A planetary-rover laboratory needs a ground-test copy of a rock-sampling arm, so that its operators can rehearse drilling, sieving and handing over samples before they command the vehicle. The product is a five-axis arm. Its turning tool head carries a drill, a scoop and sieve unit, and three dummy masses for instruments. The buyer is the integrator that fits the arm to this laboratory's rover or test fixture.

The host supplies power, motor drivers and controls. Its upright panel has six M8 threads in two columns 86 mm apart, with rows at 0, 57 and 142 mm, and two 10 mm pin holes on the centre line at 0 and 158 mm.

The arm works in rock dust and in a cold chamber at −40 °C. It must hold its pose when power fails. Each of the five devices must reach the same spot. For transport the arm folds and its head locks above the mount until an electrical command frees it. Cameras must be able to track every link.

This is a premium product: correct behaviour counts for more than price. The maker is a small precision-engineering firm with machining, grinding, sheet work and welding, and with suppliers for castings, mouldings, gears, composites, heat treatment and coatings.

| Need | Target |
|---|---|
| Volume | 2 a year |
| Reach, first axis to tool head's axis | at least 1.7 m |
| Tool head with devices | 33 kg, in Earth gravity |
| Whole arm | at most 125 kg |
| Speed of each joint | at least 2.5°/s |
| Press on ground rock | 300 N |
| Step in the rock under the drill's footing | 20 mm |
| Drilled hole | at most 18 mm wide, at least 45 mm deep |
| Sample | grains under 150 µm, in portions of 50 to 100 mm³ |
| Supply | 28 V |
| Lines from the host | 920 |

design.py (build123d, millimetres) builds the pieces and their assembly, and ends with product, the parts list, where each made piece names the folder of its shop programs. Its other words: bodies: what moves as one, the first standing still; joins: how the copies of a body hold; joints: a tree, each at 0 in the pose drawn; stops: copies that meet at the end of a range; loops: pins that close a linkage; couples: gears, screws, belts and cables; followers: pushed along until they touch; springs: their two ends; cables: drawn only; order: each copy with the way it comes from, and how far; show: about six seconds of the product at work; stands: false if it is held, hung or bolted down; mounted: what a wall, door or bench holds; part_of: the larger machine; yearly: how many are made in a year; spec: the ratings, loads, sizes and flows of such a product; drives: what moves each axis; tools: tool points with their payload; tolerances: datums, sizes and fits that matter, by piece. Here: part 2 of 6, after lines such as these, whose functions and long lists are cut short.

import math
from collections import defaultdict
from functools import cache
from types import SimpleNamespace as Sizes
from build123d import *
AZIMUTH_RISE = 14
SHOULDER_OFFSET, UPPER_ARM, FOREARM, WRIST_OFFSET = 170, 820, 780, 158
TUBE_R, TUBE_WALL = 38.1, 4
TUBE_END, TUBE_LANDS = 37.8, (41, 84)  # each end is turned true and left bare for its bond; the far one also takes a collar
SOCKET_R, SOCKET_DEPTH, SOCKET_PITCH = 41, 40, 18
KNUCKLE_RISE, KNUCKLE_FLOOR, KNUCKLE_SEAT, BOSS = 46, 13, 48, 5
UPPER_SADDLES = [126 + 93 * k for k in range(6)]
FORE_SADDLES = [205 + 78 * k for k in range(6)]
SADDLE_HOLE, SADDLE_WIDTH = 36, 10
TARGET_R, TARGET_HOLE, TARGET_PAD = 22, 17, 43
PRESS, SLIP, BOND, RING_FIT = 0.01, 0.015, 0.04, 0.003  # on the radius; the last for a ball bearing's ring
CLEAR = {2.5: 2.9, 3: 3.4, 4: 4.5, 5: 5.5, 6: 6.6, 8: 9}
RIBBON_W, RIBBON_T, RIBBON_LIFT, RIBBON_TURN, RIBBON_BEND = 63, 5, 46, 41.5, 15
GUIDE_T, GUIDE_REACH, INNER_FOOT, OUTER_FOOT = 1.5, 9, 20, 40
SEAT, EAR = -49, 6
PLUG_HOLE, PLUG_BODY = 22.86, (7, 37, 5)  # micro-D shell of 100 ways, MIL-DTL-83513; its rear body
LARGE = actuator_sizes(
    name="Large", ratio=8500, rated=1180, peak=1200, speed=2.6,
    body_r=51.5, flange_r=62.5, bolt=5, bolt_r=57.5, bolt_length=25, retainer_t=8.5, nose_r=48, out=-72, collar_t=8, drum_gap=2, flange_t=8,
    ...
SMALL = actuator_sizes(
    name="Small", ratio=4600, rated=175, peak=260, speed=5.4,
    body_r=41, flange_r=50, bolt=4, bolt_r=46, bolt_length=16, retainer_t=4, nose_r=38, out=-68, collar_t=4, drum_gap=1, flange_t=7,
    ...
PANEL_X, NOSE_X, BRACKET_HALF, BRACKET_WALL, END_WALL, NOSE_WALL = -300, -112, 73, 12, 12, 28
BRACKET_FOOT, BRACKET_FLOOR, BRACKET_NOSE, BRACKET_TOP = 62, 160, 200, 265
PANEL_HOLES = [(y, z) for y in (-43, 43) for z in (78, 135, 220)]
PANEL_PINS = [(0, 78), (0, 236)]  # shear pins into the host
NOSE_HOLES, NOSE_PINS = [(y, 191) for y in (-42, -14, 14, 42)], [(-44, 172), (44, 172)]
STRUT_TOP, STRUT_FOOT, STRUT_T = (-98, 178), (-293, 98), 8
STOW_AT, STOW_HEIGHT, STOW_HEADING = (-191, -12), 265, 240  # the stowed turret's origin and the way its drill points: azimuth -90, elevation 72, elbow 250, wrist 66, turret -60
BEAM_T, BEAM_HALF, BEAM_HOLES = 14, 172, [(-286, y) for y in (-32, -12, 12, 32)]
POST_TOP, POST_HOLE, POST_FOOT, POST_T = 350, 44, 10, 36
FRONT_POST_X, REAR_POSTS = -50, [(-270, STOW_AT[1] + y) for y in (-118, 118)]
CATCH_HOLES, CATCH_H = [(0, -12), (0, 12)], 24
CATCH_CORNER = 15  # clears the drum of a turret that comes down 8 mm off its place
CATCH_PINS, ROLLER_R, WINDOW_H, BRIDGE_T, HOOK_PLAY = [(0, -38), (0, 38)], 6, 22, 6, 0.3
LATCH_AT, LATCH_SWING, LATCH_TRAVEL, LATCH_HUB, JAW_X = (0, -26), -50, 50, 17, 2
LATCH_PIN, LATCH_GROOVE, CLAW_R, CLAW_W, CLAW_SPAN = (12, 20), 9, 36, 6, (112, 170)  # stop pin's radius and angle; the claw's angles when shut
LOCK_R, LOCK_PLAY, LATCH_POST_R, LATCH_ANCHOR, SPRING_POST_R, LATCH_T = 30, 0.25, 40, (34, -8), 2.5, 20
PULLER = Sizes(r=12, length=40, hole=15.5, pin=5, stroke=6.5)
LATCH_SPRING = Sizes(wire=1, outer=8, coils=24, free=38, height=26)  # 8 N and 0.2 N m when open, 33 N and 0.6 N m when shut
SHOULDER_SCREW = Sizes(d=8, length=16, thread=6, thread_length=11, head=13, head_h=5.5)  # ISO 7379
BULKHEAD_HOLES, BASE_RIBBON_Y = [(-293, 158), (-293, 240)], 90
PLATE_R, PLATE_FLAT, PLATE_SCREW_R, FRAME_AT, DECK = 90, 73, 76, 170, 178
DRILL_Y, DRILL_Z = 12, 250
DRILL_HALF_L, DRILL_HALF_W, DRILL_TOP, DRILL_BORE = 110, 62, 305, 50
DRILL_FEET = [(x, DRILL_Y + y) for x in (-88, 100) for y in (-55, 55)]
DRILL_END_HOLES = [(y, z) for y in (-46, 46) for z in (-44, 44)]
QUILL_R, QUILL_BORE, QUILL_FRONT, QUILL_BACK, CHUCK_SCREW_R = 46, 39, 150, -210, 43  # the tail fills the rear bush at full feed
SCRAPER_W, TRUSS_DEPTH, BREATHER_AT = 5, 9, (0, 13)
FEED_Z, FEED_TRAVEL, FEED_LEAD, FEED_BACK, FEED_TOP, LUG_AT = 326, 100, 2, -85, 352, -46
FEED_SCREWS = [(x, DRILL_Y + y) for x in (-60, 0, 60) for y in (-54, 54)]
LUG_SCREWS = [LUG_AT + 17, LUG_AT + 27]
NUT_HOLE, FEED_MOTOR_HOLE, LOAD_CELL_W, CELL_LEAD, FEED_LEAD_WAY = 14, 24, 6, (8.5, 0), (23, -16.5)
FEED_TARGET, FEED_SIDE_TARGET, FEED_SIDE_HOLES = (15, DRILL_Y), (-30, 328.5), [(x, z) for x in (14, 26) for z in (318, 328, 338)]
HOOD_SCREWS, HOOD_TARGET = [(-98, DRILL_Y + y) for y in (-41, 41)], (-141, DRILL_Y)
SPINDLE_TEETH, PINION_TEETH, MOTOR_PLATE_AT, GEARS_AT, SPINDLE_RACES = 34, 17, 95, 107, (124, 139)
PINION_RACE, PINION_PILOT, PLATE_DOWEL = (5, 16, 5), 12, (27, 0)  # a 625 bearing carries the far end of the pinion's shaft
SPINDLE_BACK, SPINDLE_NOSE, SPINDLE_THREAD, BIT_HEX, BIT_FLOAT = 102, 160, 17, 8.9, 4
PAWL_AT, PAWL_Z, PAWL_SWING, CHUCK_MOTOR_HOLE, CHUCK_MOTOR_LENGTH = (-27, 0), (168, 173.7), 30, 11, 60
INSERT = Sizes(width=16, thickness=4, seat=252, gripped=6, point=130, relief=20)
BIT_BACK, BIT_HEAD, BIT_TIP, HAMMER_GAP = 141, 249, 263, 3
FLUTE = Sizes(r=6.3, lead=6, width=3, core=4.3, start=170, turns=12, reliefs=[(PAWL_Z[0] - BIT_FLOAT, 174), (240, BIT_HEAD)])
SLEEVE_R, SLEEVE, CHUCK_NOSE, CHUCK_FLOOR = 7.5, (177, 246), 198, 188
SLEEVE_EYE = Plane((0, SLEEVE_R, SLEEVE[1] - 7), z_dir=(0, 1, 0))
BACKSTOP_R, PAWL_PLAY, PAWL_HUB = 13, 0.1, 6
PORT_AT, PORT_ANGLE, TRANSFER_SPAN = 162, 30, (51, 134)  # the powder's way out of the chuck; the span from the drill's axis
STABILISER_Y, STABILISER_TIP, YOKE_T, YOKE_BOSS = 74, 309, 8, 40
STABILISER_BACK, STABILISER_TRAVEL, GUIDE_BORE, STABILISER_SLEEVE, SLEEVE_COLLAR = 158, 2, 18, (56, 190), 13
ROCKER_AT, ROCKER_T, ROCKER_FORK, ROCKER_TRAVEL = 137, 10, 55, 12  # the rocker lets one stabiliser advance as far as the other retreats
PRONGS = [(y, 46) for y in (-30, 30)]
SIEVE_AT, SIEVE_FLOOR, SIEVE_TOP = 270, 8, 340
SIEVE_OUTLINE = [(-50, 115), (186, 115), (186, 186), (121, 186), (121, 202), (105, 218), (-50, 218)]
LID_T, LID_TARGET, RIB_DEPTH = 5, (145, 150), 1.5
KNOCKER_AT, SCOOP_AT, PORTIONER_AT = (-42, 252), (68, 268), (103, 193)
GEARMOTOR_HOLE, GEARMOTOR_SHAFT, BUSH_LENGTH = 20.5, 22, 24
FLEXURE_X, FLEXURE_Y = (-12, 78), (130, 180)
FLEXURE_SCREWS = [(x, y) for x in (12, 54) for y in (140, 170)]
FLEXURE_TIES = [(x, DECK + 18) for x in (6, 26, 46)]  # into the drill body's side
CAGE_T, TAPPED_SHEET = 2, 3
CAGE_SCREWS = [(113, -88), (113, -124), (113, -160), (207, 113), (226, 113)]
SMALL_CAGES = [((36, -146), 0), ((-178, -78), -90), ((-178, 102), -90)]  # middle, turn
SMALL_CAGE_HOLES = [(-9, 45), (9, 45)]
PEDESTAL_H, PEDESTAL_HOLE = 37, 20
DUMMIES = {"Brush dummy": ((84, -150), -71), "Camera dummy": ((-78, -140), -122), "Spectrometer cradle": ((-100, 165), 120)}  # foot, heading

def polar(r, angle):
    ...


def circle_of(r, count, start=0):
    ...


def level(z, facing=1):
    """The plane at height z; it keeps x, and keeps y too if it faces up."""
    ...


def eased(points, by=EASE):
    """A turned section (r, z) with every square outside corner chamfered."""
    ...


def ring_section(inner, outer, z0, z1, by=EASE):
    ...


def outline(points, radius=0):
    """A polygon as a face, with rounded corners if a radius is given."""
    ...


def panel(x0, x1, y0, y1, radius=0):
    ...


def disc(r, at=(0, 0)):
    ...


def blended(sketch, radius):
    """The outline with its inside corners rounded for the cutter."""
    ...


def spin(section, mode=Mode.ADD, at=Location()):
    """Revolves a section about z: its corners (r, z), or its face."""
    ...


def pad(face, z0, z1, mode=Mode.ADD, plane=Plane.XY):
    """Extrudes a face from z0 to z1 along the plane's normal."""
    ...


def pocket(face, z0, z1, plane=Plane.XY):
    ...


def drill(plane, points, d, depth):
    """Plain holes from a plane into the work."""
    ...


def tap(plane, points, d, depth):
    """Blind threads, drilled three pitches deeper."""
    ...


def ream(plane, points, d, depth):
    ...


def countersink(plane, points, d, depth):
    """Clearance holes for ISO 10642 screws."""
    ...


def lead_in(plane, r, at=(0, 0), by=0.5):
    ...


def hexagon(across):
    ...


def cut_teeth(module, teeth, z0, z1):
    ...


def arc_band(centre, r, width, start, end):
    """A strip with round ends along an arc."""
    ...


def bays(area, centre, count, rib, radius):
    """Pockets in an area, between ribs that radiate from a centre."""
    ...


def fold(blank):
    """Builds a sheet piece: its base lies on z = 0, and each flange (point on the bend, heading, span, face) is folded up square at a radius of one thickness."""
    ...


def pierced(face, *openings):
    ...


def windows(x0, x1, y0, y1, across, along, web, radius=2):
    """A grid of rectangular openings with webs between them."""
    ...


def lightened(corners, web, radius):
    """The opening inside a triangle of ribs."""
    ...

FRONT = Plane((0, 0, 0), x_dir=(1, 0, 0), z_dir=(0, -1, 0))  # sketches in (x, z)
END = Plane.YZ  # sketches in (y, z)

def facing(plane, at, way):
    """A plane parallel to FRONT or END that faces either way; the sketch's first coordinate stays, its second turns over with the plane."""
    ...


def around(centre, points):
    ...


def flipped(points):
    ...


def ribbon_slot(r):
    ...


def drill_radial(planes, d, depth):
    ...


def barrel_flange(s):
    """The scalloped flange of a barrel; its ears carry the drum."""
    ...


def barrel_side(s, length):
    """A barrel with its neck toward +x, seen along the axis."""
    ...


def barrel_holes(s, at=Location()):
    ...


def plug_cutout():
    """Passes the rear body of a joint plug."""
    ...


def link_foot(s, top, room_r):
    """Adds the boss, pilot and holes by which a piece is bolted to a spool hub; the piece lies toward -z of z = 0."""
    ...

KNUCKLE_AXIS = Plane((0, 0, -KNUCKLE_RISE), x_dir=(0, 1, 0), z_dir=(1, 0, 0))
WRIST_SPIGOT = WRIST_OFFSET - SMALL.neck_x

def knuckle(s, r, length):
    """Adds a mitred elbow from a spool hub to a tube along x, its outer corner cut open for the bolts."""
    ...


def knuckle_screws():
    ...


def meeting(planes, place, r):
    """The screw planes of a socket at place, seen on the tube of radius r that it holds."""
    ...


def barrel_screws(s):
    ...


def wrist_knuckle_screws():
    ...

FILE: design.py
@cache
def make_wrist_knuckle():
    with BuildPart() as p:
        knuckle(SMALL, TUBE_END, WRIST_SPIGOT)
        drill(KNUCKLE_AXIS.offset(WRIST_SPIGOT), [(0, 0)], 2 * (TUBE_END - 4), WRIST_SPIGOT - TUBE_END - 4)
        drill_radial(wrist_knuckle_screws(), 4, 6)
    return p.part


def far_end(length):
    return Pos(length, 0, 0) * Rot(0, 0, 180)


def upper_tube_screws():
    return [q for end in (Location(), far_end(UPPER_ARM)) for q in meeting(knuckle_screws(), end * Pos(0, 0, KNUCKLE_RISE), TUBE_END)]


def forearm_tube_screws():
    return meeting(barrel_screws(LARGE), Location(), TUBE_END) + meeting(barrel_screws(SMALL), far_end(FOREARM), TUBE_END)


UPPER_TUBE, FOREARM_TUBE = (KNUCKLE_SEAT, UPPER_ARM - KNUCKLE_SEAT), (LARGE.neck_x, FOREARM - SMALL.neck_x)


def link_tube_section(span):
    (x0, x1), (near, far), bore, step = span, TUBE_LANDS, TUBE_R - TUBE_WALL, TUBE_R - TUBE_END
    return [(bore, x0), (TUBE_END - 0.5, x0), (TUBE_END, x0 + 0.5), (TUBE_END, x0 + near), (TUBE_R, x0 + near + step), (TUBE_R, x1 - far - step), (TUBE_END, x1 - far), (TUBE_END, x1 - 0.5), (TUBE_END - 0.5, x1), (bore, x1)]


def link_tube(span, screws):
    with BuildPart() as p:
        spin(link_tube_section(span), at=END.location)
        drill_radial(screws, 4, 5)
    return p.part


@cache
def make_upper_arm_tube():
    return link_tube(UPPER_TUBE, upper_tube_screws())


@cache
def make_forearm_tube():
    return link_tube(FOREARM_TUBE, forearm_tube_screws())


AZIMUTH_ON_LINK = Plane((0, 0, AZIMUTH_RISE), x_dir=(1, 0, 0), z_dir=(0, 0, -1)).location
ELEVATION_ON_LINK = Plane((SHOULDER_OFFSET, 0, 0), x_dir=(-1, 0, 0), z_dir=(0, 1, 0)).location
SHOULDER_PANEL_HOLES = [(66, 36), (106, 33)]


@cache
def make_shoulder_link():
    """Two barrels at right angles, joined by a pocketed box."""
    s, half = LARGE, LARGE.neck_half
    top, bottom = AZIMUTH_RISE + half, AZIMUTH_RISE - half
    with BuildPart() as p:
        for place in (AZIMUTH_ON_LINK, ELEVATION_ON_LINK):
            pad(barrel_side(s, s.neck_x), SEAT + s.flange_t, s.barrel_top, plane=Plane(place))
            pad(barrel_flange(s), SEAT, SEAT + s.flange_t, plane=Plane(place))
        near, far = s.neck_x, SHOULDER_OFFSET - s.neck_x
        web = [(near - 12, bottom), (near, bottom), (far, -half), (far + 12, -half), (far + 12, half), (far, half), (near, top + s.flange_t), (near - 12, top + s.flange_t)]
        pad(blended(outline(web), 11), -half, half, plane=FRONT)
        pocket(panel(60, 98, -22, 30, 11), -half + 12, half, FRONT)
        for place in (AZIMUTH_ON_LINK, ELEVATION_ON_LINK):
            barrel_holes(s, place)
        tap(facing(FRONT, -half, -1), flipped(SHOULDER_PANEL_HOLES), 4, 7)
    return p.part


def connector_panel_blank():
    """Carries the plugs of both shoulder actuators; drawn in (x, z) of the shoulder link."""
    (x0, x1, low, high), middle = PANEL_LATTICE, sum(PANEL_LATTICE[:2]) / 2
    cells = [((a, low), ((a + b) / 2, low), (b, low), (a, high), (b, high)) for a, b in ((x0, middle), (middle, x1))]
    openings = [lightened(t, 5, 2) for left, foot, right, near, far in cells for t in ([left, foot, near], [foot, right, far], [near, foot, far])]
    openings += [Pos(x, PANEL_PLUG_Z) * Rot(0, 0, 90) * plug_cutout() for x in PANEL_PLUGS]
    return Sizes(thickness=TAPPED_SHEET, base=pierced(panel(-32, 112, -42, 42, 5), *openings, *[disc(CLEAR[4] / 2, p) for p in SHOULDER_PANEL_HOLES],
                                            *[disc(1.5, (x + dx, PANEL_PLUG_Z)) for x in PANEL_PLUGS for dx in (-PLUG_HOLE, PLUG_HOLE)]), flanges=[])


PANEL_PLUGS, PANEL_PLUG_Z, PANEL_LIFT, PANEL_LATTICE = (4, 68), -30, 23, (-29, 109, -16, 30)


def panel_spacer_section():
    return ring_section(CLEAR[4] / 2, 5, 0, PANEL_LIFT, 0.3)


@cache
def make_panel_spacer():
    with BuildPart() as p:
        spin(panel_spacer_section())
    return p.part


@cache
def make_cable_saddle():
    """Straddles a link tube along x and carries the flat cable on +y."""
    top, wide, gap = RIBBON_LIFT + RIBBON_T, SADDLE_HOLE + 4, RIBBON_W / 2 + 0.5
    half = [(RIBBON_LIFT, gap), (top, gap), (top, wide), (38, wide), (28, 31), (28, 20)]
    with BuildPart() as p:
        pad(outline(half + flipped(half)[::-1]), -SADDLE_WIDTH / 2, SADDLE_WIDTH / 2, plane=END)
        pocket(disc(TUBE_R + BOND), -SADDLE_WIDTH, SADDLE_WIDTH, END)
        tap(facing(FRONT, -top, -1), [(0, z) for z in (-SADDLE_HOLE, SADDLE_HOLE)], 3, 6)
    return p.part


def saddle_holes(x=0):
    return [disc(CLEAR[3] / 2, (x, y)) for y in (-SADDLE_HOLE, SADDLE_HOLE)]


def cable_cover_blank():
    """Holds the flat cable on the forearm's saddles, up to the target's bridge."""
    saddles, half = FORE_SADDLES[:-1], SADDLE_HOLE + 5
    return Sizes(thickness=GUIDE_T, base=pierced(panel(saddles[0] - 40, saddles[-1] + 40, -half, half, 5), *[h for x in saddles for h in saddle_holes(x)]), flanges=[])


def cable_shield_blank():
    """Covers the flat cable along the upper arm; its edges swell at each saddle."""
    edge = [(UPPER_SADDLES[0] - 12, 45)] + [p for a, b in zip(UPPER_SADDLES, UPPER_SADDLES[1:]) for p in ((a + 18, 45), (a + 34, 40), (b - 34, 40), (b - 18, 45))] + [(UPPER_SADDLES[-1] + 8, 45)]
    return Sizes(thickness=GUIDE_T, base=pierced(outline(edge + flipped(edge)[::-1], 3), *[h for x in UPPER_SADDLES for h in saddle_holes(x)]), flanges=[])


TARGET_HOLES = [(0, y) for y in (-TARGET_HOLE, TARGET_HOLE)]


def target_bridge_blank():
    reach = SADDLE_HOLE + 5
    return Sizes(thickness=4, base=pierced(outline([(-6, -reach), (6, -reach), (19, 0), (6, reach), (-6, reach), (-19, 0)], 4), *saddle_holes(), *[disc(1.5, p) for p in TARGET_HOLES]), flanges=[])


def target_blank():
    return Sizes(thickness=2, base=pierced(disc(TARGET_R), *[disc(CLEAR[3] / 2, p) for p in TARGET_HOLES]), flanges=[])


COLLAR_PADS = [Plane((0, 0, -TARGET_PAD), x_dir=(1, 0, 0), z_dir=(0, 0, -1)), Plane((0, -TARGET_PAD, 0), x_dir=(1, 0, 0), z_dir=(0, -1, 0))]


@cache
def make_target_collar():
    """Bonded round a link tube, with flats for two sighting targets."""
    half, width = 22, 20
    with BuildPart() as p:
        pad(outline([(TARGET_PAD, -18), (half, -TARGET_PAD), (-half, -TARGET_PAD), (-TARGET_PAD, -half), (-TARGET_PAD, half), (-18, SOCKET_R), (18, SOCKET_R), (TARGET_PAD, 18)], 6),
            -width, width, plane=END)
        pocket(disc(TUBE_END + 2 * BOND), -width, width, END)
        for plane in COLLAR_PADS:
            tap(plane, TARGET_HOLES, 3, 4.5)
    return p.part


# ================================================================ base
AZIMUTH_OUTPUT = Plane((0, 0, -LARGE.disc_face), x_dir=(0, 1, 0), z_dir=(0, 0, -1)).location


def both_sides(half):
    """The planes of the faces at y = -half and y = +half, each with the function that turns points (x, z) into its sketch."""
    return [(facing(FRONT, half, 1), list), (facing(FRONT, -half, -1), flipped)]


@cache
def make_shoulder_bracket():
    """A tray for the stowed turret actuator, on two gussets."""
    inner = BRACKET_HALF - BRACKET_WALL
    side = [(PANEL_X, BRACKET_FOOT), (-268, BRACKET_FOOT), (-180, BRACKET_FLOOR), (NOSE_X, BRACKET_FLOOR), (NOSE_X, BRACKET_NOSE), (-240, BRACKET_NOSE), (-260, BRACKET_TOP), (PANEL_X, BRACKET_TOP)]
    with BuildPart() as p:
        pad(blended(outline(side), 11), -BRACKET_HALF, BRACKET_HALF, plane=FRONT)
        pocket(panel(PANEL_X + 28, NOSE_X - NOSE_WALL, -inner, inner, 11), BRACKET_FLOOR + 10, BRACKET_TOP)
        pocket(panel(PANEL_X + END_WALL, -150, -inner, inner, 11), BRACKET_FOOT, BRACKET_FLOOR)
        pocket(disc(43, STOW_AT), BRACKET_FLOOR, BRACKET_FLOOR + 10)
        for y in (-BRACKET_HALF, BRACKET_HALF - 4):
            pocket([outline([(-270, 90), (-206, 156), (-270, 156)], 6), outline([(-270, 172), (-230, 172), (-270, 250)], 6)], y, y + 4, FRONT)
        drill(facing(END, PANEL_X, -1), flipped(PANEL_HOLES), CLEAR[8], 28)
        ream(facing(END, PANEL_X, -1), flipped(PANEL_PINS), 10 - 2 * PRESS, END_WALL + 0.5)
        drill(END.offset(NOSE_X), NOSE_HOLES, CLEAR[8], NOSE_WALL)
        ream(END.offset(NOSE_X), NOSE_PINS, 10 - 2 * PRESS, 12.5)
        tap(level(BRACKET_TOP), BEAM_HOLES, 6, 13)
        for plane, turn in both_sides(BRACKET_HALF):
            tap(plane, turn([STRUT_FOOT]), 6, 14)
        tap(facing(FRONT, -BRACKET_HALF, -1), flipped(BULKHEAD_HOLES), 4, 9)
    return p.part


@cache
def make_azimuth_output_bracket():
    """Holds the azimuth output; the webs between its slots flex with the difference in expansion."""
    base = AZIMUTH_OUTPUT.inverse()
    plan, bottom = Plane(base), -LARGE.disc_face + BOSS
    half = [(0, 43), (-52, 55), (-84, BRACKET_HALF), (NOSE_X, BRACKET_HALF)]
    with BuildPart() as p:
        pad(blended(disc(43).fuse(outline(half + flipped(half)[::-1])).clean(), 11), bottom, BRACKET_NOSE, plane=plan)
        link_foot(LARGE, BRACKET_NOSE + LARGE.disc_face, 35.5)
        pocket([panel(-90, -79, a, b, 5.3) for a, b in ((-52, -5), (5, 52))], bottom, BRACKET_NOSE, plan)  # milled, not wire-cut
        tap(Plane(base * facing(END, NOSE_X, -1).location), flipped(NOSE_HOLES), 8, 15.5)
        ream(Plane(base * facing(END, NOSE_X, -1).location), flipped(NOSE_PINS), 10 + 2 * PRESS, 12.5)
        tap(plan.offset(BRACKET_NOSE), [(FRONT_POST_X, y) for y in (-POST_HOLE, POST_HOLE)], 6, 12)
        for plane, turn in both_sides(BRACKET_HALF):
            tap(Plane(base * plane.location), turn([STRUT_TOP]), 6, 14)
    return p.part


def bipod_strut_blank():
    length = math.dist(STRUT_TOP, STRUT_FOOT)
    with BuildSketch() as bar:
        SlotCenterPoint((length / 2, 0), (length, 0), 22)
    return Sizes(thickness=STRUT_T, base=pierced(bar.face(), disc(CLEAR[6] / 2), disc(CLEAR[6] / 2, (length, 0))), flanges=[])


@cache
def make_restraint_beam():
    with BuildPart() as p:
        pad(panel(PANEL_X, -250, STOW_AT[1] - BEAM_HALF, STOW_AT[1] + BEAM_HALF, 8), 0, BEAM_T)
        drill(level(BEAM_T), BEAM_HOLES, CLEAR[6], BEAM_T)
        drill(level(BEAM_T), [(x, y + dy) for x, y in REAR_POSTS for dy in (-POST_HOLE, POST_HOLE)], 6, BEAM_T)
    return p.part


def restraint_post(height):
    """A tapered, pocketed post under the stowed turret."""
    foot, waist, top = POST_HOLE + 8, POST_HOLE - 12, 23
    half = [(foot, 0), (foot, POST_FOOT), (waist, POST_FOOT), (top, height)]
    corners = [(-waist, POST_FOOT), (waist, POST_FOOT), (top, height - 16), (-top, height - 16)]
    with BuildPart() as p:
        pad(blended(outline(half + [(-y, z) for y, z in half[::-1]]), 4.5), -POST_T / 2, POST_T / 2, plane=END)
        for x in (-POST_T / 2, 3):
            pocket([lightened(t, 9, 4.5) for t in (corners[:3], corners[2:] + corners[:1])], x, x + POST_T / 2 - 3, END)
        drill(level(POST_FOOT), [(0, y) for y in (-POST_HOLE, POST_HOLE)], CLEAR[6], POST_FOOT)
        tap(level(height), CATCH_HOLES, 5, 10)
    return p.part


@cache
def make_front_restraint_post():
    return restraint_post(POST_TOP - BRACKET_NOSE)


@cache
def make_rear_restraint_post():
    return restraint_post(POST_TOP - BRACKET_TOP - BEAM_T)


@cache
def make_restraint_catch():
    """With two rollers and a bridge it frames the window that a turret hook turns into."""
    end = 48
    half = [(end, 8), (end, CATCH_H), (20, CATCH_H), (20, 8)]
    with BuildPart() as p:
        pad(outline([(23, 0), *half] + [(-y, z) for y, z in half[::-1]] + [(-23, 0)]), -POST_T / 2, POST_T / 2, plane=END)
        pad(panel(-POST_T / 2, POST_T / 2, -end, end, CATCH_CORNER), 0, CATCH_H, Mode.INTERSECT)
        drill(level(8), CATCH_HOLES, CLEAR[5], 8)
        drill(level(CATCH_H), CATCH_PINS, 6, CATCH_H)
    return p.part


def catch_roller_section():
    return ring_section(3.05, ROLLER_R, 0, WINDOW_H)


@cache
def make_catch_roller():
    with BuildPart() as p:
        spin(catch_roller_section())
    return p.part


def catch_bridge_blank():
    return Sizes(thickness=BRIDGE_T, base=pierced(panel(-10, 10, -48, 48, 6), *[disc(CLEAR[6] / 2, p) for p in CATCH_PINS]), flanges=[])


def latch_pin():
    return around(LATCH_AT, [polar(*LATCH_PIN)])


LOCK_AT = around(LATCH_AT, [polar(LOCK_R, LATCH_SWING - LATCH_TRAVEL)])[0]
LATCH_POST = around(LATCH_AT, [polar(LATCH_POST_R, LATCH_SWING)])[0]
LATCH_SPRING.fitted = round(math.dist(LATCH_POST, LATCH_ANCHOR) - 2 * SPRING_POST_R, 1)
PULLER_HOLES = [(0, y) for y in (-PULLER.hole, PULLER.hole)]


@cache
def make_latch_block():
    """The front catch, a jaw that is open toward the turret; it carries the launch latch, its spring and its pin puller."""
    half, roof, (x, y) = POST_T / 2, CATCH_H + WINDOW_H, LATCH_ANCHOR
    with BuildPart() as p:
        pad(blended(panel(-half, half, round(LOCK_AT[1] - PULLER.hole) - 6, 26, 4).fuse(panel(0, x + 7, y - 7, y + 7, 4)).clean(), 8.5), 0, CATCH_H)
        pad(panel(-half, half, -6, 26, 4), CATCH_H, roof + BRIDGE_T)
        pocket(panel(-POST_T, JAW_X, -10, 30), CATCH_H, roof)
        drill(level(8), CATCH_HOLES, CLEAR[5], 8)
        drill(level(roof + BRIDGE_T), CATCH_HOLES, 9.5, roof + BRIDGE_T - 8)
        tap(level(CATCH_H), [LATCH_AT], SHOULDER_SCREW.thread, SHOULDER_SCREW.thread_length + 1.5)
        ream(level(CATCH_H), latch_pin(), 4 - 2 * PRESS, 8.5)
        tap(level(CATCH_H), [LATCH_ANCHOR], 4, 9.5)
        drill(level(CATCH_H), [LOCK_AT], PULLER.pin + 2 * BOND, CATCH_H)
        tap(level(0, -1), flipped(around(LOCK_AT, PULLER_HOLES)), 3, 8.5)
    return p.part


@cache
def make_latch_arm():
    """The launch latch, swung open. Shut, its claw lies in the front hook's notch, so that the turret cannot turn out, and the puller's pin stands in its lever.
    The pin is drawn once and the spring swings it clear."""
    swung, (r, pin), (tip, root) = Rot(0, 0, LATCH_SWING), LATCH_PIN, [angle + LATCH_TRAVEL for angle in CLAW_SPAN]
    claw = [arc_band((0, 0), CLAW_R, CLAW_W, tip, root), Rot(0, 0, root) * panel(0, CLAW_R, -CLAW_W / 2 - 4, CLAW_W / 2)]
    with BuildPart() as p:
        pad(blended(disc(LATCH_HUB).fuse(swung * panel(0, 150, -10, 10, 5), *claw).clean(), 4.5), 0, LATCH_T)
        pocket(disc(7.5), SHOULDER_SCREW.length - 0.1, LATCH_T)
        pocket(swung * panel(LATCH_POST_R + 8, 144, -7, 7, 4.5), 4, LATCH_T)
        pocket(arc_band((0, 0), r, 4.4, pin + 0.9, pin + LATCH_TRAVEL - 0.9), 0, LATCH_GROOVE)  # for the stop pin
        drill(level(LATCH_T), [(0, 0)], SHOULDER_SCREW.d + 2 * SLIP, LATCH_T)
        drill(level(0, -1), flipped([polar(LOCK_R, LATCH_SWING)]), PULLER.pin + 2 * LOCK_PLAY, PULLER.stroke + 1)
        tap(level(LATCH_T), [polar(LATCH_POST_R, LATCH_SWING)], 4, 9.5)
    return p.part


@cache
def make_latch_spring():
    r = LATCH_SPRING.outer / 2
    with BuildPart() as p:
        pad(pierced(disc(r), disc(r - LATCH_SPRING.wire)), 0, LATCH_SPRING.fitted)
    return p.part


# The turret is lowered between the posts 40 degrees short of its stowed angle, and turns its three hooks into the catches.
ROLLER_RADII = sorted(math.dist(STOW_AT, (REAR_POSTS[0][0], REAR_POSTS[0][1] + y)) for _, y in CATCH_PINS)
HOOK_INNER, HOOK_LEG, LEG_ANGLE = round(ROLLER_RADII[0] + ROLLER_R + HOOK_PLAY, 1), FRONT_POST_X - STOW_AT[0] + JAW_X - HOOK_PLAY, 14
HOOK_Z = [POST_TOP + CATCH_H - STOW_HEIGHT + z for z in (HOOK_PLAY, WINDOW_H - HOOK_PLAY)]
REAR_HOOK = Sizes(name="Rear restraint hook", outer=round(ROLLER_RADII[1] - ROLLER_R - HOOK_PLAY, 1), reach=32, lead=8, noses=(109, 217))  # angles in the base when stowed
FRONT_HOOK = Sizes(name="Front restraint hook", outer=HOOK_LEG, reach=19, lead=4, noses=(2,))


def hook_holes(h):
    return [polar((HOOK_INNER + HOOK_LEG) / 2, h.reach + LEG_ANGLE * share) for share in (0.25, 0.75)]


def hook_screws():
    return [tuple((Rot(0, 0, nose - STOW_HEADING) * Pos(*p)).position)[:2] for h in (REAR_HOOK, FRONT_HOOK) for nose in h.noses for p in hook_holes(h)]


def restraint_hook(h):
    """Adds a leg under the drill frame and a tongue round the turret's axis, whose nose lies on +x and is tapered all round."""
    (low, high), full, heel = HOOK_Z, h.lead, h.reach + LEG_ANGLE
    arc = lambda r: Edge.make_three_point_arc(*[polar(r, angle) for angle in (full, (full + h.reach) / 2, h.reach)])
    nose = Wire.make_polygon([polar(HOOK_INNER, full), (HOOK_INNER + h.lead, 0), (h.outer - h.lead, 0), polar(h.outer, full)], close=False)
    back = Wire.make_polygon([polar(h.outer, h.reach), polar(HOOK_LEG, heel), polar(HOOK_INNER, heel), polar(HOOK_INNER, h.reach)], close=False)
    pad(Face(Wire([*nose.edges(), arc(h.outer), *back.edges(), arc(HOOK_INNER)])), low, high)
    pad(outline([polar(HOOK_INNER, h.reach), polar(HOOK_LEG, h.reach), polar(HOOK_LEG, heel), polar(HOOK_INNER, heel)]), high, FRAME_AT)
    pocket([outline([(0, z), (0, z + way * h.lead), (2 * h.lead, z)]) for z, way in ((low, 1), (high, -1))], 0, h.outer, END)
    tap(level(FRAME_AT), hook_holes(h), 6, 14)


@cache
def make_rear_restraint_hook():
    with BuildPart() as p:
        restraint_hook(REAR_HOOK)
    return p.part


@cache
def make_front_restraint_hook():
    pivot = (FRONT_POST_X + LATCH_AT[0] - STOW_AT[0], LATCH_AT[1] - STOW_AT[1])
    with BuildPart() as p:
        restraint_hook(FRONT_HOOK)
        pocket(Rot(0, 0, -FRONT_HOOK.noses[0]) * arc_band(pivot, CLAW_R, CLAW_W + 2 * HOOK_PLAY, CLAW_SPAN[0] - 1, CLAW_SPAN[1]), *HOOK_Z)  # for the latch's claw
    return p.part


# ================================================================ turret; pieces are drawn where they stand in it
TURRET_OUTPUT = Plane((0, 0, -SMALL.disc_face), x_dir=(0, 1, 0), z_dir=(0, 0, -1)).location
DRILL_AXIS = Plane((0, DRILL_Y, DRILL_Z), x_dir=(0, 1, 0), z_dir=(1, 0, 0))  # z is the turret's x
FEED_AXIS = Plane((0, DRILL_Y, FEED_Z), x_dir=(0, 1, 0), z_dir=(1, 0, 0))
PLATE_SCREWS = circle_of(PLATE_SCREW_R, 6, 30)
GEARMOTOR_SCREWS = circle_of(GEARMOTOR_HOLE, 2, 90)
PINION_AT = (0, -(SPINDLE_TEETH + PINION_TEETH) / 2)
SPINDLE_MOTOR_SCREWS = [(x, PINION_AT[1]) for x in (-9.5, 9.5)]
CHUCK_MOTOR_SCREWS, CHUCK_MOTOR_AT = circle_of(CHUCK_MOTOR_HOLE, 2, 90), SPINDLE_RACES[0] - 2


def behind(plane, z):
    """The plane at z along this one, facing back."""
    return Plane(plane.location * level(z, -1).location)


@cache
def make_turret_plate():
    """Drawn from the spool hub outward, toward -z."""
    top = FRAME_AT + SMALL.disc_face
    with BuildPart() as p:
        pad(disc(PLATE_R).intersect(panel(-PLATE_R - 1, PLATE_R + 1, -PLATE_FLAT, PLATE_FLAT)).faces()[0], -top, -BOSS)
        link_foot(SMALL, top, 27)
        pocket(ribbon_slot(RIBBON_LIFT), -top, 0)
        pocket([Rot(0, 0, angle) * outline([(36, -12), (64, -26), (80, -14), (80, 14), (64, 26), (36, 12)], 5.5) for angle in (-30, -150)], -top, -BOSS - 4)
        pocket([Rot(0, 0, angle) * panel(62, 82, -16, 16, 5.5) for angle in (30, 150)], -top, -BOSS - 4)
        tap(level(-top, -1), [(y, -x) for x, y in PLATE_SCREWS], 6, 11)
    return p.part


def pedestal_screws(name):
    at, heading = DUMMIES[name]
    return around(at, [polar(r, heading) for r in (-PEDESTAL_HOLE, PEDESTAL_HOLE)])


def small_cage_screws():
    return [tuple((Pos(*at) * Rot(0, 0, turn) * Pos(*p)).position)[:2] for at, turn in SMALL_CAGES for p in SMALL_CAGE_HOLES]


def turret_frame_blank():
    """The truss that carries the drill, and on its outriggers the other devices and the cages."""
    rim = [(150, -76), (150, -92), (124, -104), (124, -172), (80, -182), (64, -112), (15, -112), (15, -143), (-24, -143), (-24, -109), (-46, -108), (-78, -178), (-110, -158), (-78, -100), (-142, -94), (-142, 120), (-92, 124), (-128, 186), (-102, 201),
           (-66, 134), (-16, 124), (-16, 184), (82, 184), (90, 122), (234, 122), (234, 102), (150, 84), (150, 22), (112, 14), (112, -44)]
    openings = [lightened(t, 12, 4) for t in ([(150, 88), (84, 116), (84, 64)], [(215, 108), (100, 118), (152, 86)], [(-88, -34), (-88, 58), (-140, 12)],
                                              [(-86, 72), (0, 96), (-86, 122)], [(-80, -56), (-74, -104), (0, -104)], [(84, -52), (60, -108), (128, -84)], [(6, 96), (80, 72), (80, 130)])]
    clear = [disc(CLEAR[6] / 2, p) for p in DRILL_FEET + FLEXURE_SCREWS + [q for name in DUMMIES for q in pedestal_screws(name)]]
    return Sizes(thickness=DECK - FRAME_AT, base=pierced(outline(rim, 5), *openings, *clear, disc(36), panel(RIBBON_LIFT - 1, RIBBON_LIFT + 12, -HALF_W - 2, HALF_W + 2, 3)), flanges=[])


@cache
def make_drill_frame():
    with BuildPart() as p:
        fold(blank := turret_frame_blank())
        countersink(level(blank.thickness), PLATE_SCREWS + hook_screws(), 6, blank.thickness)
        drill(level(blank.thickness), CAGE_SCREWS + small_cage_screws(), 4, blank.thickness)
    return p.part


@cache
def make_drill_body():
    """Guides the quill and shuts it in against dust; its sides are pocketed to a truss."""
    left, right, low, high = DRILL_Y - DRILL_HALF_W, DRILL_Y + DRILL_HALF_W, DECK + 22, DRILL_TOP - 22
    truss = [lightened(t, 9, 6.5) for t in ([(-84, low), (0, low), (-42, high)], [(0, low), (84, low), (42, high)], [(-42, high), (0, low), (42, high)])]
    with BuildPart() as p:
        pad(panel(-DRILL_HALF_L, DRILL_HALF_L, left, right), DECK, DRILL_TOP)
        pocket(panel(-DRILL_HALF_L, DRILL_HALF_L, left + 14, right - 14), DECK, DECK + 12)  # tunnel for the flat cable
        pocket(disc(DRILL_BORE), -DRILL_HALF_L, DRILL_HALF_L, DRILL_AXIS)
        pocket(panel(LUG_AT - 19, LUG_AT + FEED_TRAVEL + 39, DRILL_Y - 15, DRILL_Y + 15, 6.5), DRILL_Z, DRILL_TOP)
        for side in (-right, -left - TRUSS_DEPTH):
            pocket(truss, side, side + TRUSS_DEPTH, FRONT)
        tap(level(DECK, -1), flipped(DRILL_FEET), 6, 12)
        tap(level(DRILL_TOP), FEED_SCREWS + HOOD_SCREWS, 4, 10)
        tap(facing(FRONT, -right, -1), flipped(FLEXURE_TIES), 6, 16)
        for plane in (DRILL_AXIS.offset(DRILL_HALF_L), behind(DRILL_AXIS, -DRILL_HALF_L)):
            tap(plane, DRILL_END_HOLES, 5, 10)
            lead_in(plane, DRILL_BORE)
    return p.part


def quill_bush_section():
    return ring_section(QUILL_R + 0.12, DRILL_BORE + 4 * PRESS, 0, BUSH_LENGTH)


@cache
def make_quill_bush():
    with BuildPart() as p:
        spin(quill_bush_section())
    return p.part


def quill_section():
    return eased([(QUILL_BORE, QUILL_BACK), (QUILL_R, QUILL_BACK), (QUILL_R, QUILL_FRONT), (QUILL_BORE + 1, QUILL_FRONT), (QUILL_BORE + 1, MOTOR_PLATE_AT), (QUILL_BORE, MOTOR_PLATE_AT)])


def quill_top(x):
    return Plane((0, QUILL_R, x), z_dir=(0, 1, 0))

@cache
def make_quill():
    """Slides in the drill body with spindle, hammer and bit; a hard anodic skin keeps grit from scoring it."""
    with BuildPart() as p:
        spin(quill_section())
        tap(level(QUILL_FRONT), circle_of(CHUCK_SCREW_R, 12, 15), 3, 8)
        drill_radial([quill_top(x) for x in LUG_SCREWS], 4, 9)
    return p.part


SPINDLE_FRONT = SPINDLE_RACES[1] + 7
PORT = Plane((*polar(DRILL_BORE, PORT_ANGLE), PORT_AT), z_dir=(*polar(1, PORT_ANGLE), 0))


def spindle_housing_section():
    (back, front), sleeve, r, seat = SPINDLE_RACES, MOTOR_PLATE_AT + 6, QUILL_BORE + 1 - BOND, 16 + SLIP  # the outer rings of two sealed 6804 bearings slide in, with retaining compound
    return eased([(37.5, sleeve), (r, sleeve), (r, SPINDLE_FRONT), (seat, SPINDLE_FRONT), (seat, front), (14, front), (14, back + 7), (seat, back + 7), (seat, back - 2), (37.5, back - 2)])


@cache
def make_spindle_housing():
    with BuildPart() as p:
        spin(spindle_housing_section())
        drill(level(SPINDLE_FRONT), [PAWL_AT], 6 + 4 * SLIP, SPINDLE_FRONT - CHUCK_MOTOR_AT)
        tap(level(CHUCK_MOTOR_AT, -1), around(PAWL_AT, CHUCK_MOTOR_SCREWS), 3, 7)
        drill(level(CHUCK_MOTOR_AT, -1), flipped([PINION_AT]), PINION_RACE[1] + 2 * SLIP, PINION_RACE[2])
        drill(level(CHUCK_MOTOR_AT, -1), flipped([PINION_AT]), 11, PINION_RACE[2] + 1)
        ream(level(CHUCK_MOTOR_AT, -1), [PLATE_DOWEL], 6 - 2 * PRESS, 10.5)
    return p.part


def chuck_housing_section():
    r, flange, floor = QUILL_BORE + 1 - BOND, QUILL_FRONT + 0.2, CHUCK_FLOOR
    return eased([(34, SPINDLE_FRONT), (r, SPINDLE_FRONT), (r, flange), (DRILL_BORE, flange), (DRILL_BORE, QUILL_FRONT + 22), (38, QUILL_FRONT + 36), (19, CHUCK_NOSE), (SLEEVE_R + BOND, CHUCK_NOSE),
                  (SLEEVE_R + BOND, floor), (22, floor), (34, floor - 12)])


@cache
def make_chuck_housing():
    """Catches the powder round the sleeve's end. Its flange stands clear, so that its spigot clamps spindle housing and motor plate."""
    holes = circle_of(CHUCK_SCREW_R, 12, 15)
    with BuildPart() as p:
        spin(chuck_housing_section())
        drill(level(QUILL_FRONT + 40), holes, CLEAR[3], 40)
        pocket([Rot(0, 0, 15 + 30 * k) * outline([(CHUCK_SCREW_R - 3.6, -3.6), (56, -3.6), (56, 3.6), (CHUCK_SCREW_R - 3.6, 3.6)], 3.3) for k in range(12)], QUILL_FRONT + 14, QUILL_FRONT + 40)
        drill_radial([PORT], 10, 18)
    return p.part


@cache
def make_bit_sleeve():
    with BuildPart() as p:
        pad(pierced(disc(SLEEVE_R), disc(SLEEVE_R - 1)), *SLEEVE)
        drill_radial([SLEEVE_EYE], 3.5, 2)
    return p.part


def spindle_section():
    seat, face, step, thread = 10 + RING_FIT, SPINDLE_FRONT, SPINDLE_RACES[0] + 0.5, SPINDLE_THREAD / 2
    return eased([(4.5, SPINDLE_BACK), (thread, SPINDLE_BACK), (thread, GEARS_AT + 2), (9, GEARS_AT + 2), (9, step), (seat, step), (seat, face), (11.5, face), (11.5, face + 1), (18, face + 1), (18, face + 3),
                  (13, face + 3), (13, SPINDLE_NOSE), (4.5, SPINDLE_NOSE)], 0.3)


@cache
def make_spindle():
    """Its hexagon bore turns the bit and passes the hammer's rod; its nose takes the feed. A locknut clamps gear, inner rings and spacer against the shoulder behind the slinger."""
    with BuildPart() as p:
        spin(spindle_section())
        pocket(hexagon(BIT_HEX + 0.15), SPINDLE_BACK, SPINDLE_NOSE)
    return p.part


def spindle_spacer_section():
    return ring_section(10 + BOND, 11.5, SPINDLE_RACES[0] + 7, SPINDLE_RACES[1], 0.2)


@cache
def make_spindle_spacer():
    with BuildPart() as p:
        spin(spindle_spacer_section())
    return p.part


def spindle_gear_section():
    bore, tip = 9 - 2 * PRESS, SPINDLE_TEETH / 2 + 1
    return eased([(bore, GEARS_AT), (tip, GEARS_AT), (tip, GEARS_AT + 10), (11.5, GEARS_AT + 10), (11.5, SPINDLE_RACES[0]), (bore, SPINDLE_RACES[0])], 0.3)


@cache
def make_spindle_gear():
    with BuildPart() as p:
        spin(spindle_gear_section())
        cut_teeth(1, SPINDLE_TEETH, GEARS_AT, GEARS_AT + 10)
    return p.part


def spindle_pinion_section():
    return ring_section(2.5, PINION_TEETH / 2 + 1, GEARS_AT, GEARS_AT + 10, 0.3)


PINION_BORE = [polar(3 + BOND, angle) for angle in range(33, 328, 7)]  # for a 6 mm shaft with a flat


@cache
def make_spindle_pinion():
    with BuildPart() as p:
        spin(spindle_pinion_section())
        cut_teeth(1, PINION_TEETH, GEARS_AT, GEARS_AT + 10)
        pocket(outline(PINION_BORE), GEARS_AT, GEARS_AT + 10)
    return p.part


def motor_plate_section():
    return ring_section(4.5, QUILL_BORE + 1 - BOND, MOTOR_PLATE_AT, MOTOR_PLATE_AT + 6)


@cache
def make_spindle_motor_plate():
    with BuildPart() as p:
        spin(motor_plate_section())
        drill(level(MOTOR_PLATE_AT + 6), [PINION_AT], PINION_PILOT + 2 * SLIP, 6)
        drill(level(MOTOR_PLATE_AT + 6), [PLATE_DOWEL], 6 + 2 * SLIP, 6)
        drill(level(MOTOR_PLATE_AT + 6), [PAWL_AT], 17, 6)
        drill(level(MOTOR_PLATE_AT + 6), SPINDLE_MOTOR_SCREWS, CLEAR[3], 6)
    return p.part


def drill_bit_section():
    end = INSERT.seat + INSERT.gripped
    return eased([(0, BIT_BACK), (5.2, BIT_BACK), (5.2, SPINDLE_NOSE), (FLUTE.r, SPINDLE_NOSE), (FLUTE.r, BIT_HEAD), (7, BIT_HEAD), (7, end), (0, end)], 0.3)


@cache
def make_drill_bit():
    """Its hexagon takes the torque and its collar the feed; it floats forward under the blow. The flute lifts the powder through the sleeve, and a carbide insert is brazed into the head."""
    groove = Plane.XZ * panel(FLUTE.core, 7, 0, FLUTE.width)
    one_turn = Solid.sweep(groove, Wire([Edge.make_helix(FLUTE.lead, FLUTE.lead, FLUTE.core)]), is_frenet=True)
    with BuildPart() as p:
        spin(drill_bit_section())
        for z0, z1 in FLUTE.reliefs:
            pocket(pierced(disc(9), disc(FLUTE.core - 0.1)), z0, z1)
        for k in range(FLUTE.turns):
            add(Pos(0, 0, FLUTE.start + k * FLUTE.lead) * one_turn, mode=Mode.SUBTRACT)
        pocket(disc(6).cut(hexagon(BIT_HEX)), BIT_BACK, SPINDLE_NOSE)
        pocket([panel(-10, 10, 4.5, 10), panel(-10, 10, -10, -4.5)], BIT_HEAD, BIT_TIP)
        pocket(panel(-10, 10, -INSERT.thickness / 2 - 0.05, INSERT.thickness / 2 + 0.05), INSERT.seat, BIT_TIP)
    return p.part


@cache
def make_chuck_pawl():
    """Lies in the bit's neck. It floats on its shaft's flat between spacer and backstop, so that no pull or blow reaches the gearmotor. Swung aside, it lets a stuck or worn bit go and a spare in"""
    reach = -PAWL_AT[0] - FLUTE.core - 0.2
    with BuildPart() as p:
        pad(blended(disc(PAWL_HUB).fuse(disc(reach).intersect(panel(0, reach + 1, -4, 4)).faces()[0]).clean(), 3.5), *PAWL_Z)
        shaft_bore(3 + BOND, 2.5 + BOND, *PAWL_Z)
    return p.part


def pawl_spacer_section():
    return ring_section(3.1, PAWL_HUB, SPINDLE_FRONT, PAWL_Z[0], 0.3)


@cache
def make_pawl_spacer():
    with BuildPart() as p:
        spin(pawl_spacer_section())
    return p.part


def pawl_backstop_section():
    face, bore, seat = PAWL_Z[1] + PAWL_PLAY, SLEEVE_R - 1, SLEEVE_R + BOND
    return eased([(bore, face), (BACKSTOP_R, face), (BACKSTOP_R, CHUCK_FLOOR), (seat, CHUCK_FLOOR), (seat, SLEEVE[0]), (bore, SLEEVE[0])], 0.3)


@cache
def make_pawl_backstop():
    """A hardened ring that takes the bit's pull and idle blows from the pawl's tip to the chuck housing's floor: 7 kN at most, 160 MPa"""
    with BuildPart() as p:
        spin(pawl_backstop_section())
    return p.part


AFT_END, AFT_PORT = -256, 12


def aft_housing_section():
    back, front = AFT_END, -DRILL_HALF_L
    return eased([(DRILL_BORE + 1, front), (72, front), (72, front - 5), (54, front - 5), (54, back + 4), (20, back + 4), (20, back), (0, back), (0, back + 7), (DRILL_BORE + 1, back + 7)], 0.8)


@cache
def make_aft_housing():
    with BuildPart() as p:
        spin(aft_housing_section())
        pocket(disc(80).cut(panel(-DRILL_HALF_W, DRILL_HALF_W, -55, 55)), -DRILL_HALF_L - 5, -DRILL_HALF_L)
        drill(level(-DRILL_HALF_L), DRILL_END_HOLES, CLEAR[5], 5)
        pocket(bays(pierced(disc(50), disc(26)), (0, 0), 12, 4, 3.5), AFT_END, AFT_END + 4 + RIB_DEPTH)
        drill(level(AFT_END, -1), [(0, 0)], AFT_PORT, 7)  # way in for the leads
        drill(level(AFT_END), [BREATHER_AT], 5, -7)
    return p.part


ROCKER_SLOT, ROCKER_SLOT_W = (STABILISER_Y - 2.8, STABILISER_Y + 3.8), 5.1  # for a 5 mm pin, which moves out by 1 as the rocker tilts
ROCKER_PIVOTS = [Plane((0, side * ROCKER_FORK, ROCKER_AT), z_dir=(0, side, 0)) for side in (-1, 1)]
SLEEVE_PIN, SWITCH_SCREW = [Plane((0, side * SLEEVE_COLLAR, ROCKER_AT), z_dir=(0, side, 0)) for side in (-1, 1)]
ROCKER_SWING = round(math.degrees(math.atan(ROCKER_TRAVEL / STABILISER_Y)), 1)


@cache
def make_stabiliser_yoke():
    """Guides the stabilisers' sleeves, and carries their rocker, two guard prongs and the quill's scraper; drawn along the drill's axis."""
    face, posts = DRILL_HALF_L + YOKE_T, [(side * STABILISER_Y, 0) for side in (-1, 1)]
    half = [(54, -ROCKER_FORK), (STABILISER_Y + 14, -10), (STABILISER_Y + 14, 10), (54, ROCKER_FORK)]
    with BuildPart() as p:
        pad(outline(half + [(-x, y) for x, y in half[::-1]], 6), DRILL_HALF_L, face)
        pad([disc(STABILISER_Y - DRILL_HALF_W - 0.3, at) for at in posts], DRILL_HALF_L - YOKE_BOSS, DRILL_HALF_L)
        pad(panel(-10, 10, -ROCKER_FORK, ROCKER_FORK), face, ROCKER_AT + 7)
        pocket(disc(QUILL_R + 1.5), DRILL_HALF_L, ROCKER_AT + 7)
        pocket(disc(DRILL_BORE), DRILL_HALF_L, DRILL_HALF_L + SCRAPER_W)
        countersink(level(face), DRILL_END_HOLES, 5, YOKE_T)
        drill(level(face), posts, GUIDE_BORE, YOKE_T + YOKE_BOSS)
        drill(level(face), PRONGS, 8 - 4 * PRESS, YOKE_T)
        drill_radial(ROCKER_PIVOTS, 6 - 2 * PRESS, 9)
    return p.part


@cache
def make_stabiliser_rocker():
    """A ring round the quill; a pin of each sleeve runs in a closed slot of its ear, which keeps the sleeve from turning. Both stabilisers seat and share the preload"""
    gap, rim, ear, tip = ROCKER_FORK + 0.2, ROCKER_FORK + 8, SLEEVE_COLLAR + 1, STABILISER_Y + 9
    whole = lambda half: half + [(-x, y) for x, y in half[::-1]]
    outside = blended(outline(whole([(30, -rim), (56, -32), (tip, -ear - 10), (tip, -ear), (60, -ear), (60, 37), (39, rim)])), 5.5)
    slots = [panel(*[side * x for x in ROCKER_SLOT], ROCKER_AT - ROCKER_SLOT_W / 2, ROCKER_AT + ROCKER_SLOT_W / 2, 2.4) for side in (-1, 1)]
    with BuildPart() as p:
        pad(pierced(outside, outline(whole([(26, -gap), (52, -24), (52, 34), (35, gap)]), 5.5)), ROCKER_AT - ROCKER_T / 2, ROCKER_AT + ROCKER_T / 2)
        pocket(slots, 0, rim, FRONT)
        drill_radial([pivot.offset(rim - ROCKER_FORK) for pivot in ROCKER_PIVOTS], 6 + 4 * SLIP, 9)
    return p.part


def stabiliser_sleeve_section():
    (back, front), r, stop = STABILISER_SLEEVE, GUIDE_BORE / 2 - 2 * SLIP, DRILL_HALF_L + YOKE_T + ROCKER_TRAVEL
    return eased([(7 + BOND, back), (r, back), (r, stop), (SLEEVE_COLLAR, stop), (SLEEVE_COLLAR, 2 * ROCKER_AT - stop), (r, 2 * ROCKER_AT - stop), (r, front), (7 + BOND, front)], 0.3)


@cache
def make_stabiliser_sleeve():
    """Slides in the yoke as far as its collar; holds a stabiliser and its contact switch."""
    with BuildPart() as p:
        spin(stabiliser_sleeve_section())
        drill_radial([SLEEVE_PIN], 5 - 2 * PRESS, 7)
        drill_radial([SWITCH_SCREW], 4, 7)
    return p.part


def stabiliser_section():
    shoulder = STABILISER_SLEEVE[1] + STABILISER_TRAVEL
    return eased([(0, STABILISER_BACK), (7, STABILISER_BACK), (7, shoulder), (9, shoulder), (9, STABILISER_TIP - 16), (8.4, STABILISER_TIP - 16), (8.4, STABILISER_TIP - 8), (7.2, STABILISER_TIP - 4), (4.5, STABILISER_TIP - 1), (1.5, STABILISER_TIP), (0, STABILISER_TIP)])


@cache
def make_stabiliser():
    """Slides back to trip its switch; then its shoulder takes the preload."""
    with BuildPart() as p:
        spin(stabiliser_section())
        tap(level(STABILISER_BACK, -1), [(0, 0)], 4, 8)
    return p.part


@cache
def make_feed_lug():
    """Takes the feed nut's flange to the quill, and keeps the quill from turning; drawn along the drill's axis."""
    rise, end = FEED_Z - DRILL_Z, LUG_AT + 32
    half = [(14.9, 40), (14.9, 58), (NUT_HOLE + 4, 68), (NUT_HOLE + 4, rise + 14)]
    with BuildPart() as p:
        pad(blended(outline(half + [(-x, y) for x, y in half[::-1]]), 8.5), LUG_AT - 8, end)
        pocket(panel(-20, 20, 54, rise + 20), LUG_AT + 12, end)
        pocket(disc(QUILL_R), LUG_AT - 8, end)
        drill(level(LUG_AT + 12), [(0, rise)], 20 + 2 * BOND, 20)
        tap(level(LUG_AT - 8, -1), around((0, -rise), circle_of(NUT_HOLE, 2)), 3, 8)
        drill_radial([quill_top(x).offset(8) for x in LUG_SCREWS], CLEAR[4], 10)
    return p.part


@cache
def make_feed_housing():
    """Covers the feed screw and carries its motor, front bearing and load cell."""
    left, right, cell = DRILL_Y - DRILL_HALF_W, DRILL_Y + DRILL_HALF_W, FEED_RACE - LOAD_CELL_W
    with BuildPart() as p:
        pad(panel(FEED_BACK, 72, left, right, 6), DRILL_TOP, FEED_TOP)
        nose = panel(-50, 50, DRILL_TOP - FEED_Z, FEED_TOP - FEED_Z - 3)
        pad(nose.fillet_2d(20, nose.vertices().sort_by(Axis.Y)[2:]), 72, DRILL_HALF_L, plane=FEED_AXIS)
        pocket(blended(panel(FEED_BACK + 8, 64, left + 16, right - 16, 7).fuse(panel(50, cell - 3, DRILL_Y - 24, DRILL_Y + 24, 7)).clean(), 3), DRILL_TOP, FEED_TOP - 7)
        pocket(panel(FEED_BACK + 32, FEED_BACK + 42, left - 5, right + 5), FEED_TOP - 3, FEED_TOP)
        drill(level(FEED_TOP), FEED_SCREWS, CLEAR[4], FEED_TOP - DRILL_TOP)
        drill(level(FEED_TOP), FEED_SCREWS, 8, FEED_TOP - DRILL_TOP - 12)
        pocket(bays(Pos(*FEED_TARGET) * pierced(panel(-46, 46, -46, 46), disc(TARGET_R + 3)), FEED_TARGET, 8, 4, 4.5), FEED_TOP - RIB_DEPTH, FEED_TOP)
        tap(level(FEED_TOP), around(FEED_TARGET, TARGET_HOLES), 3, 4)
        tap(FRONT.offset(-left), around(FEED_SIDE_TARGET, TARGET_HOLES), 3, 4)
        tap(FRONT.offset(-left), FEED_SIDE_HOLES, 4, 6)
        pocket(panel(-18, 18, -10.75, 10.75, 5.5), FEED_BACK, FEED_BACK + 8, FEED_AXIS)  # the ball screw and its nut go in here
        drill(behind(FEED_AXIS, FEED_BACK), circle_of(FEED_MOTOR_HOLE, 2), 3, 8)
        drill(behind(FEED_AXIS, FEED_BACK), flipped([FEED_LEAD_WAY]), 3.5, 8)
        drill(FEED_AXIS.offset(DRILL_HALF_L), [(0, 0)], 22 + PRESS, DRILL_HALF_L - cell)
        drill(FEED_AXIS.offset(cell), [(0, 0)], 11, 3)
        drill(FEED_AXIS.offset(cell), [CELL_LEAD], 2.9, 3)
        tap(FEED_AXIS.offset(DRILL_HALF_L), FEED_CAP_SCREWS, 3, 8.5)
    return p.part


FEED_CAP_SCREWS, FEED_RACE = circle_of(15, 2), 96  # a 608 bearing takes the feed's thrust both ways; its outer ring leans on the load cell
FEED_RACE_PLAY = 0.25  # under the cap, whose screws must never load the cell


def feed_cap_section():
    spigot = FEED_RACE + 7 + FEED_RACE_PLAY
    return eased([(8.8, spigot), (11 - SLIP, spigot), (11 - SLIP, DRILL_HALF_L), (19, DRILL_HALF_L), (19, DRILL_HALF_L + 3), (0, DRILL_HALF_L + 3), (0, DRILL_HALF_L), (8.8, DRILL_HALF_L)])


@cache
def make_feed_bearing_cap():
    with BuildPart() as p:
        spin(feed_cap_section())
        drill(level(DRILL_HALF_L + 3), FEED_CAP_SCREWS, CLEAR[3], 3)
    return p.part


@cache
def make_feed_motor_hood():
    end, ear = -184, HOOD_SCREWS[0][0]
    body = lambda r, x: disc(r, (end, DRILL_Y)).fuse(panel(end, x, DRILL_Y - r, DRILL_Y + r)).clean()
    with BuildPart() as p:
        pad(body(32, FEED_BACK - 1), DRILL_TOP, FEED_TOP - 2)
        pad(blended(body(32, FEED_BACK - 1).fuse(panel(ear - 7, ear + 7, DRILL_Y - 48, DRILL_Y + 48, 3)).clean(), 4.5), DRILL_TOP, DRILL_TOP + 4)
        pocket(body(29, FEED_BACK), DRILL_TOP, FEED_TOP - 7)
        pocket(windows(end - 8, FEED_BACK - 5, DRILL_Y - 28, DRILL_Y + 28, 3, 2, 3, 4.5), FEED_TOP - 4.5, FEED_TOP)
        pocket(panel(end - 40, end, DRILL_Y - 6, DRILL_Y + 6), DRILL_TOP, DRILL_TOP + 26)  # way out for the leads
        drill(level(DRILL_TOP + 4), HOOD_SCREWS, CLEAR[4], 4)
    return p.part


@cache
def make_sieve_flexure():
    """Two parallel blades let the sieve unit shake along the drill's axis. Its foot is tied to the drill body, so that the frame's outrigger does not rock."""
    (x0, x1), (y0, y1), blade, flange, side = FLEXURE_X, FLEXURE_Y, 2.5, 12, DRILL_Y + DRILL_HALF_W
    with BuildPart() as p:
        pad(pierced(panel(x0, x1, DECK, SIEVE_AT), panel(x0 + blade, x1 - blade, DECK + flange, SIEVE_AT - flange, 8.5)), -y1, -y0, plane=FRONT)
        pad(panel(FLEXURE_TIES[0][0] - 6, FLEXURE_TIES[-1][0] + 6, side, y0), DECK, DECK + 2 * flange)
        drill(facing(FRONT, -y0, -1), flipped(FLEXURE_TIES), CLEAR[6], y0 - side)
        drill(level(DECK, -1), flipped(FLEXURE_SCREWS), 6, flange)
        drill(level(SIEVE_AT), FLEXURE_SCREWS, 5, flange)
    return p.part


SIEVE_LEDGE, SIEVE_MESH, SIEVE_GATE = 295, 2, (139, 167)
FUNNEL, FUNNEL_FLOOR = [(95, 128), (173, 128), (173, 142), (110, 171), (95, 171)], 284.5
PORTIONER_R, PORTIONER_H, PORTION_Z, PORTION, WIPER_R, PORTIONER_MOTOR_TURN = 12, 20, 289, (5.5, 3), 15, 50  # a portion is 5.5 across and 3 deep
SPOUT, SPOUT_D, SPOUT_SPAN = Plane((*PORTIONER_AT, PORTION_Z), x_dir=(1, 0, 0), z_dir=(0, 1, 0)), 8, (WIPER_R + 0.2, 112)
TRANSFER = Plane((PORT_AT, DRILL_Y, DRILL_Z), x_dir=(1, 0, 0), z_dir=(0, *polar(1, PORT_ANGLE)))
TRANSFER_BORE, TRANSFER_HOLE = 18.25, (112, 138)
KNOCKER_PIVOT, KNOCKER_T, KNOCKER_REACH, KNOCKER_LIFT, SPRING_ARM = (-66, 226), 15.6, 32, 12.5, 24
CAM = Sizes(low=8, high=14, start=200, rise=280)
KNOCKER_SPRING = Sizes(wire=1.4, outer=10, coils=6, free=29, fitted=25, sunk=5)  # 41 to 90 N, 0.3 J a blow
KNOCKER_Z = SIEVE_AT + SIEVE_FLOOR + SHOULDER_SCREW.length / 2
ANVIL = Plane((KNOCKER_PIVOT[0] + KNOCKER_REACH, SIEVE_OUTLINE[-1][1], KNOCKER_Z), z_dir=(0, 1, 0))
SPRING_SEAT = Plane((SIEVE_OUTLINE[0][0], KNOCKER_PIVOT[1] - SPRING_ARM, KNOCKER_Z), z_dir=(-1, 0, 0))
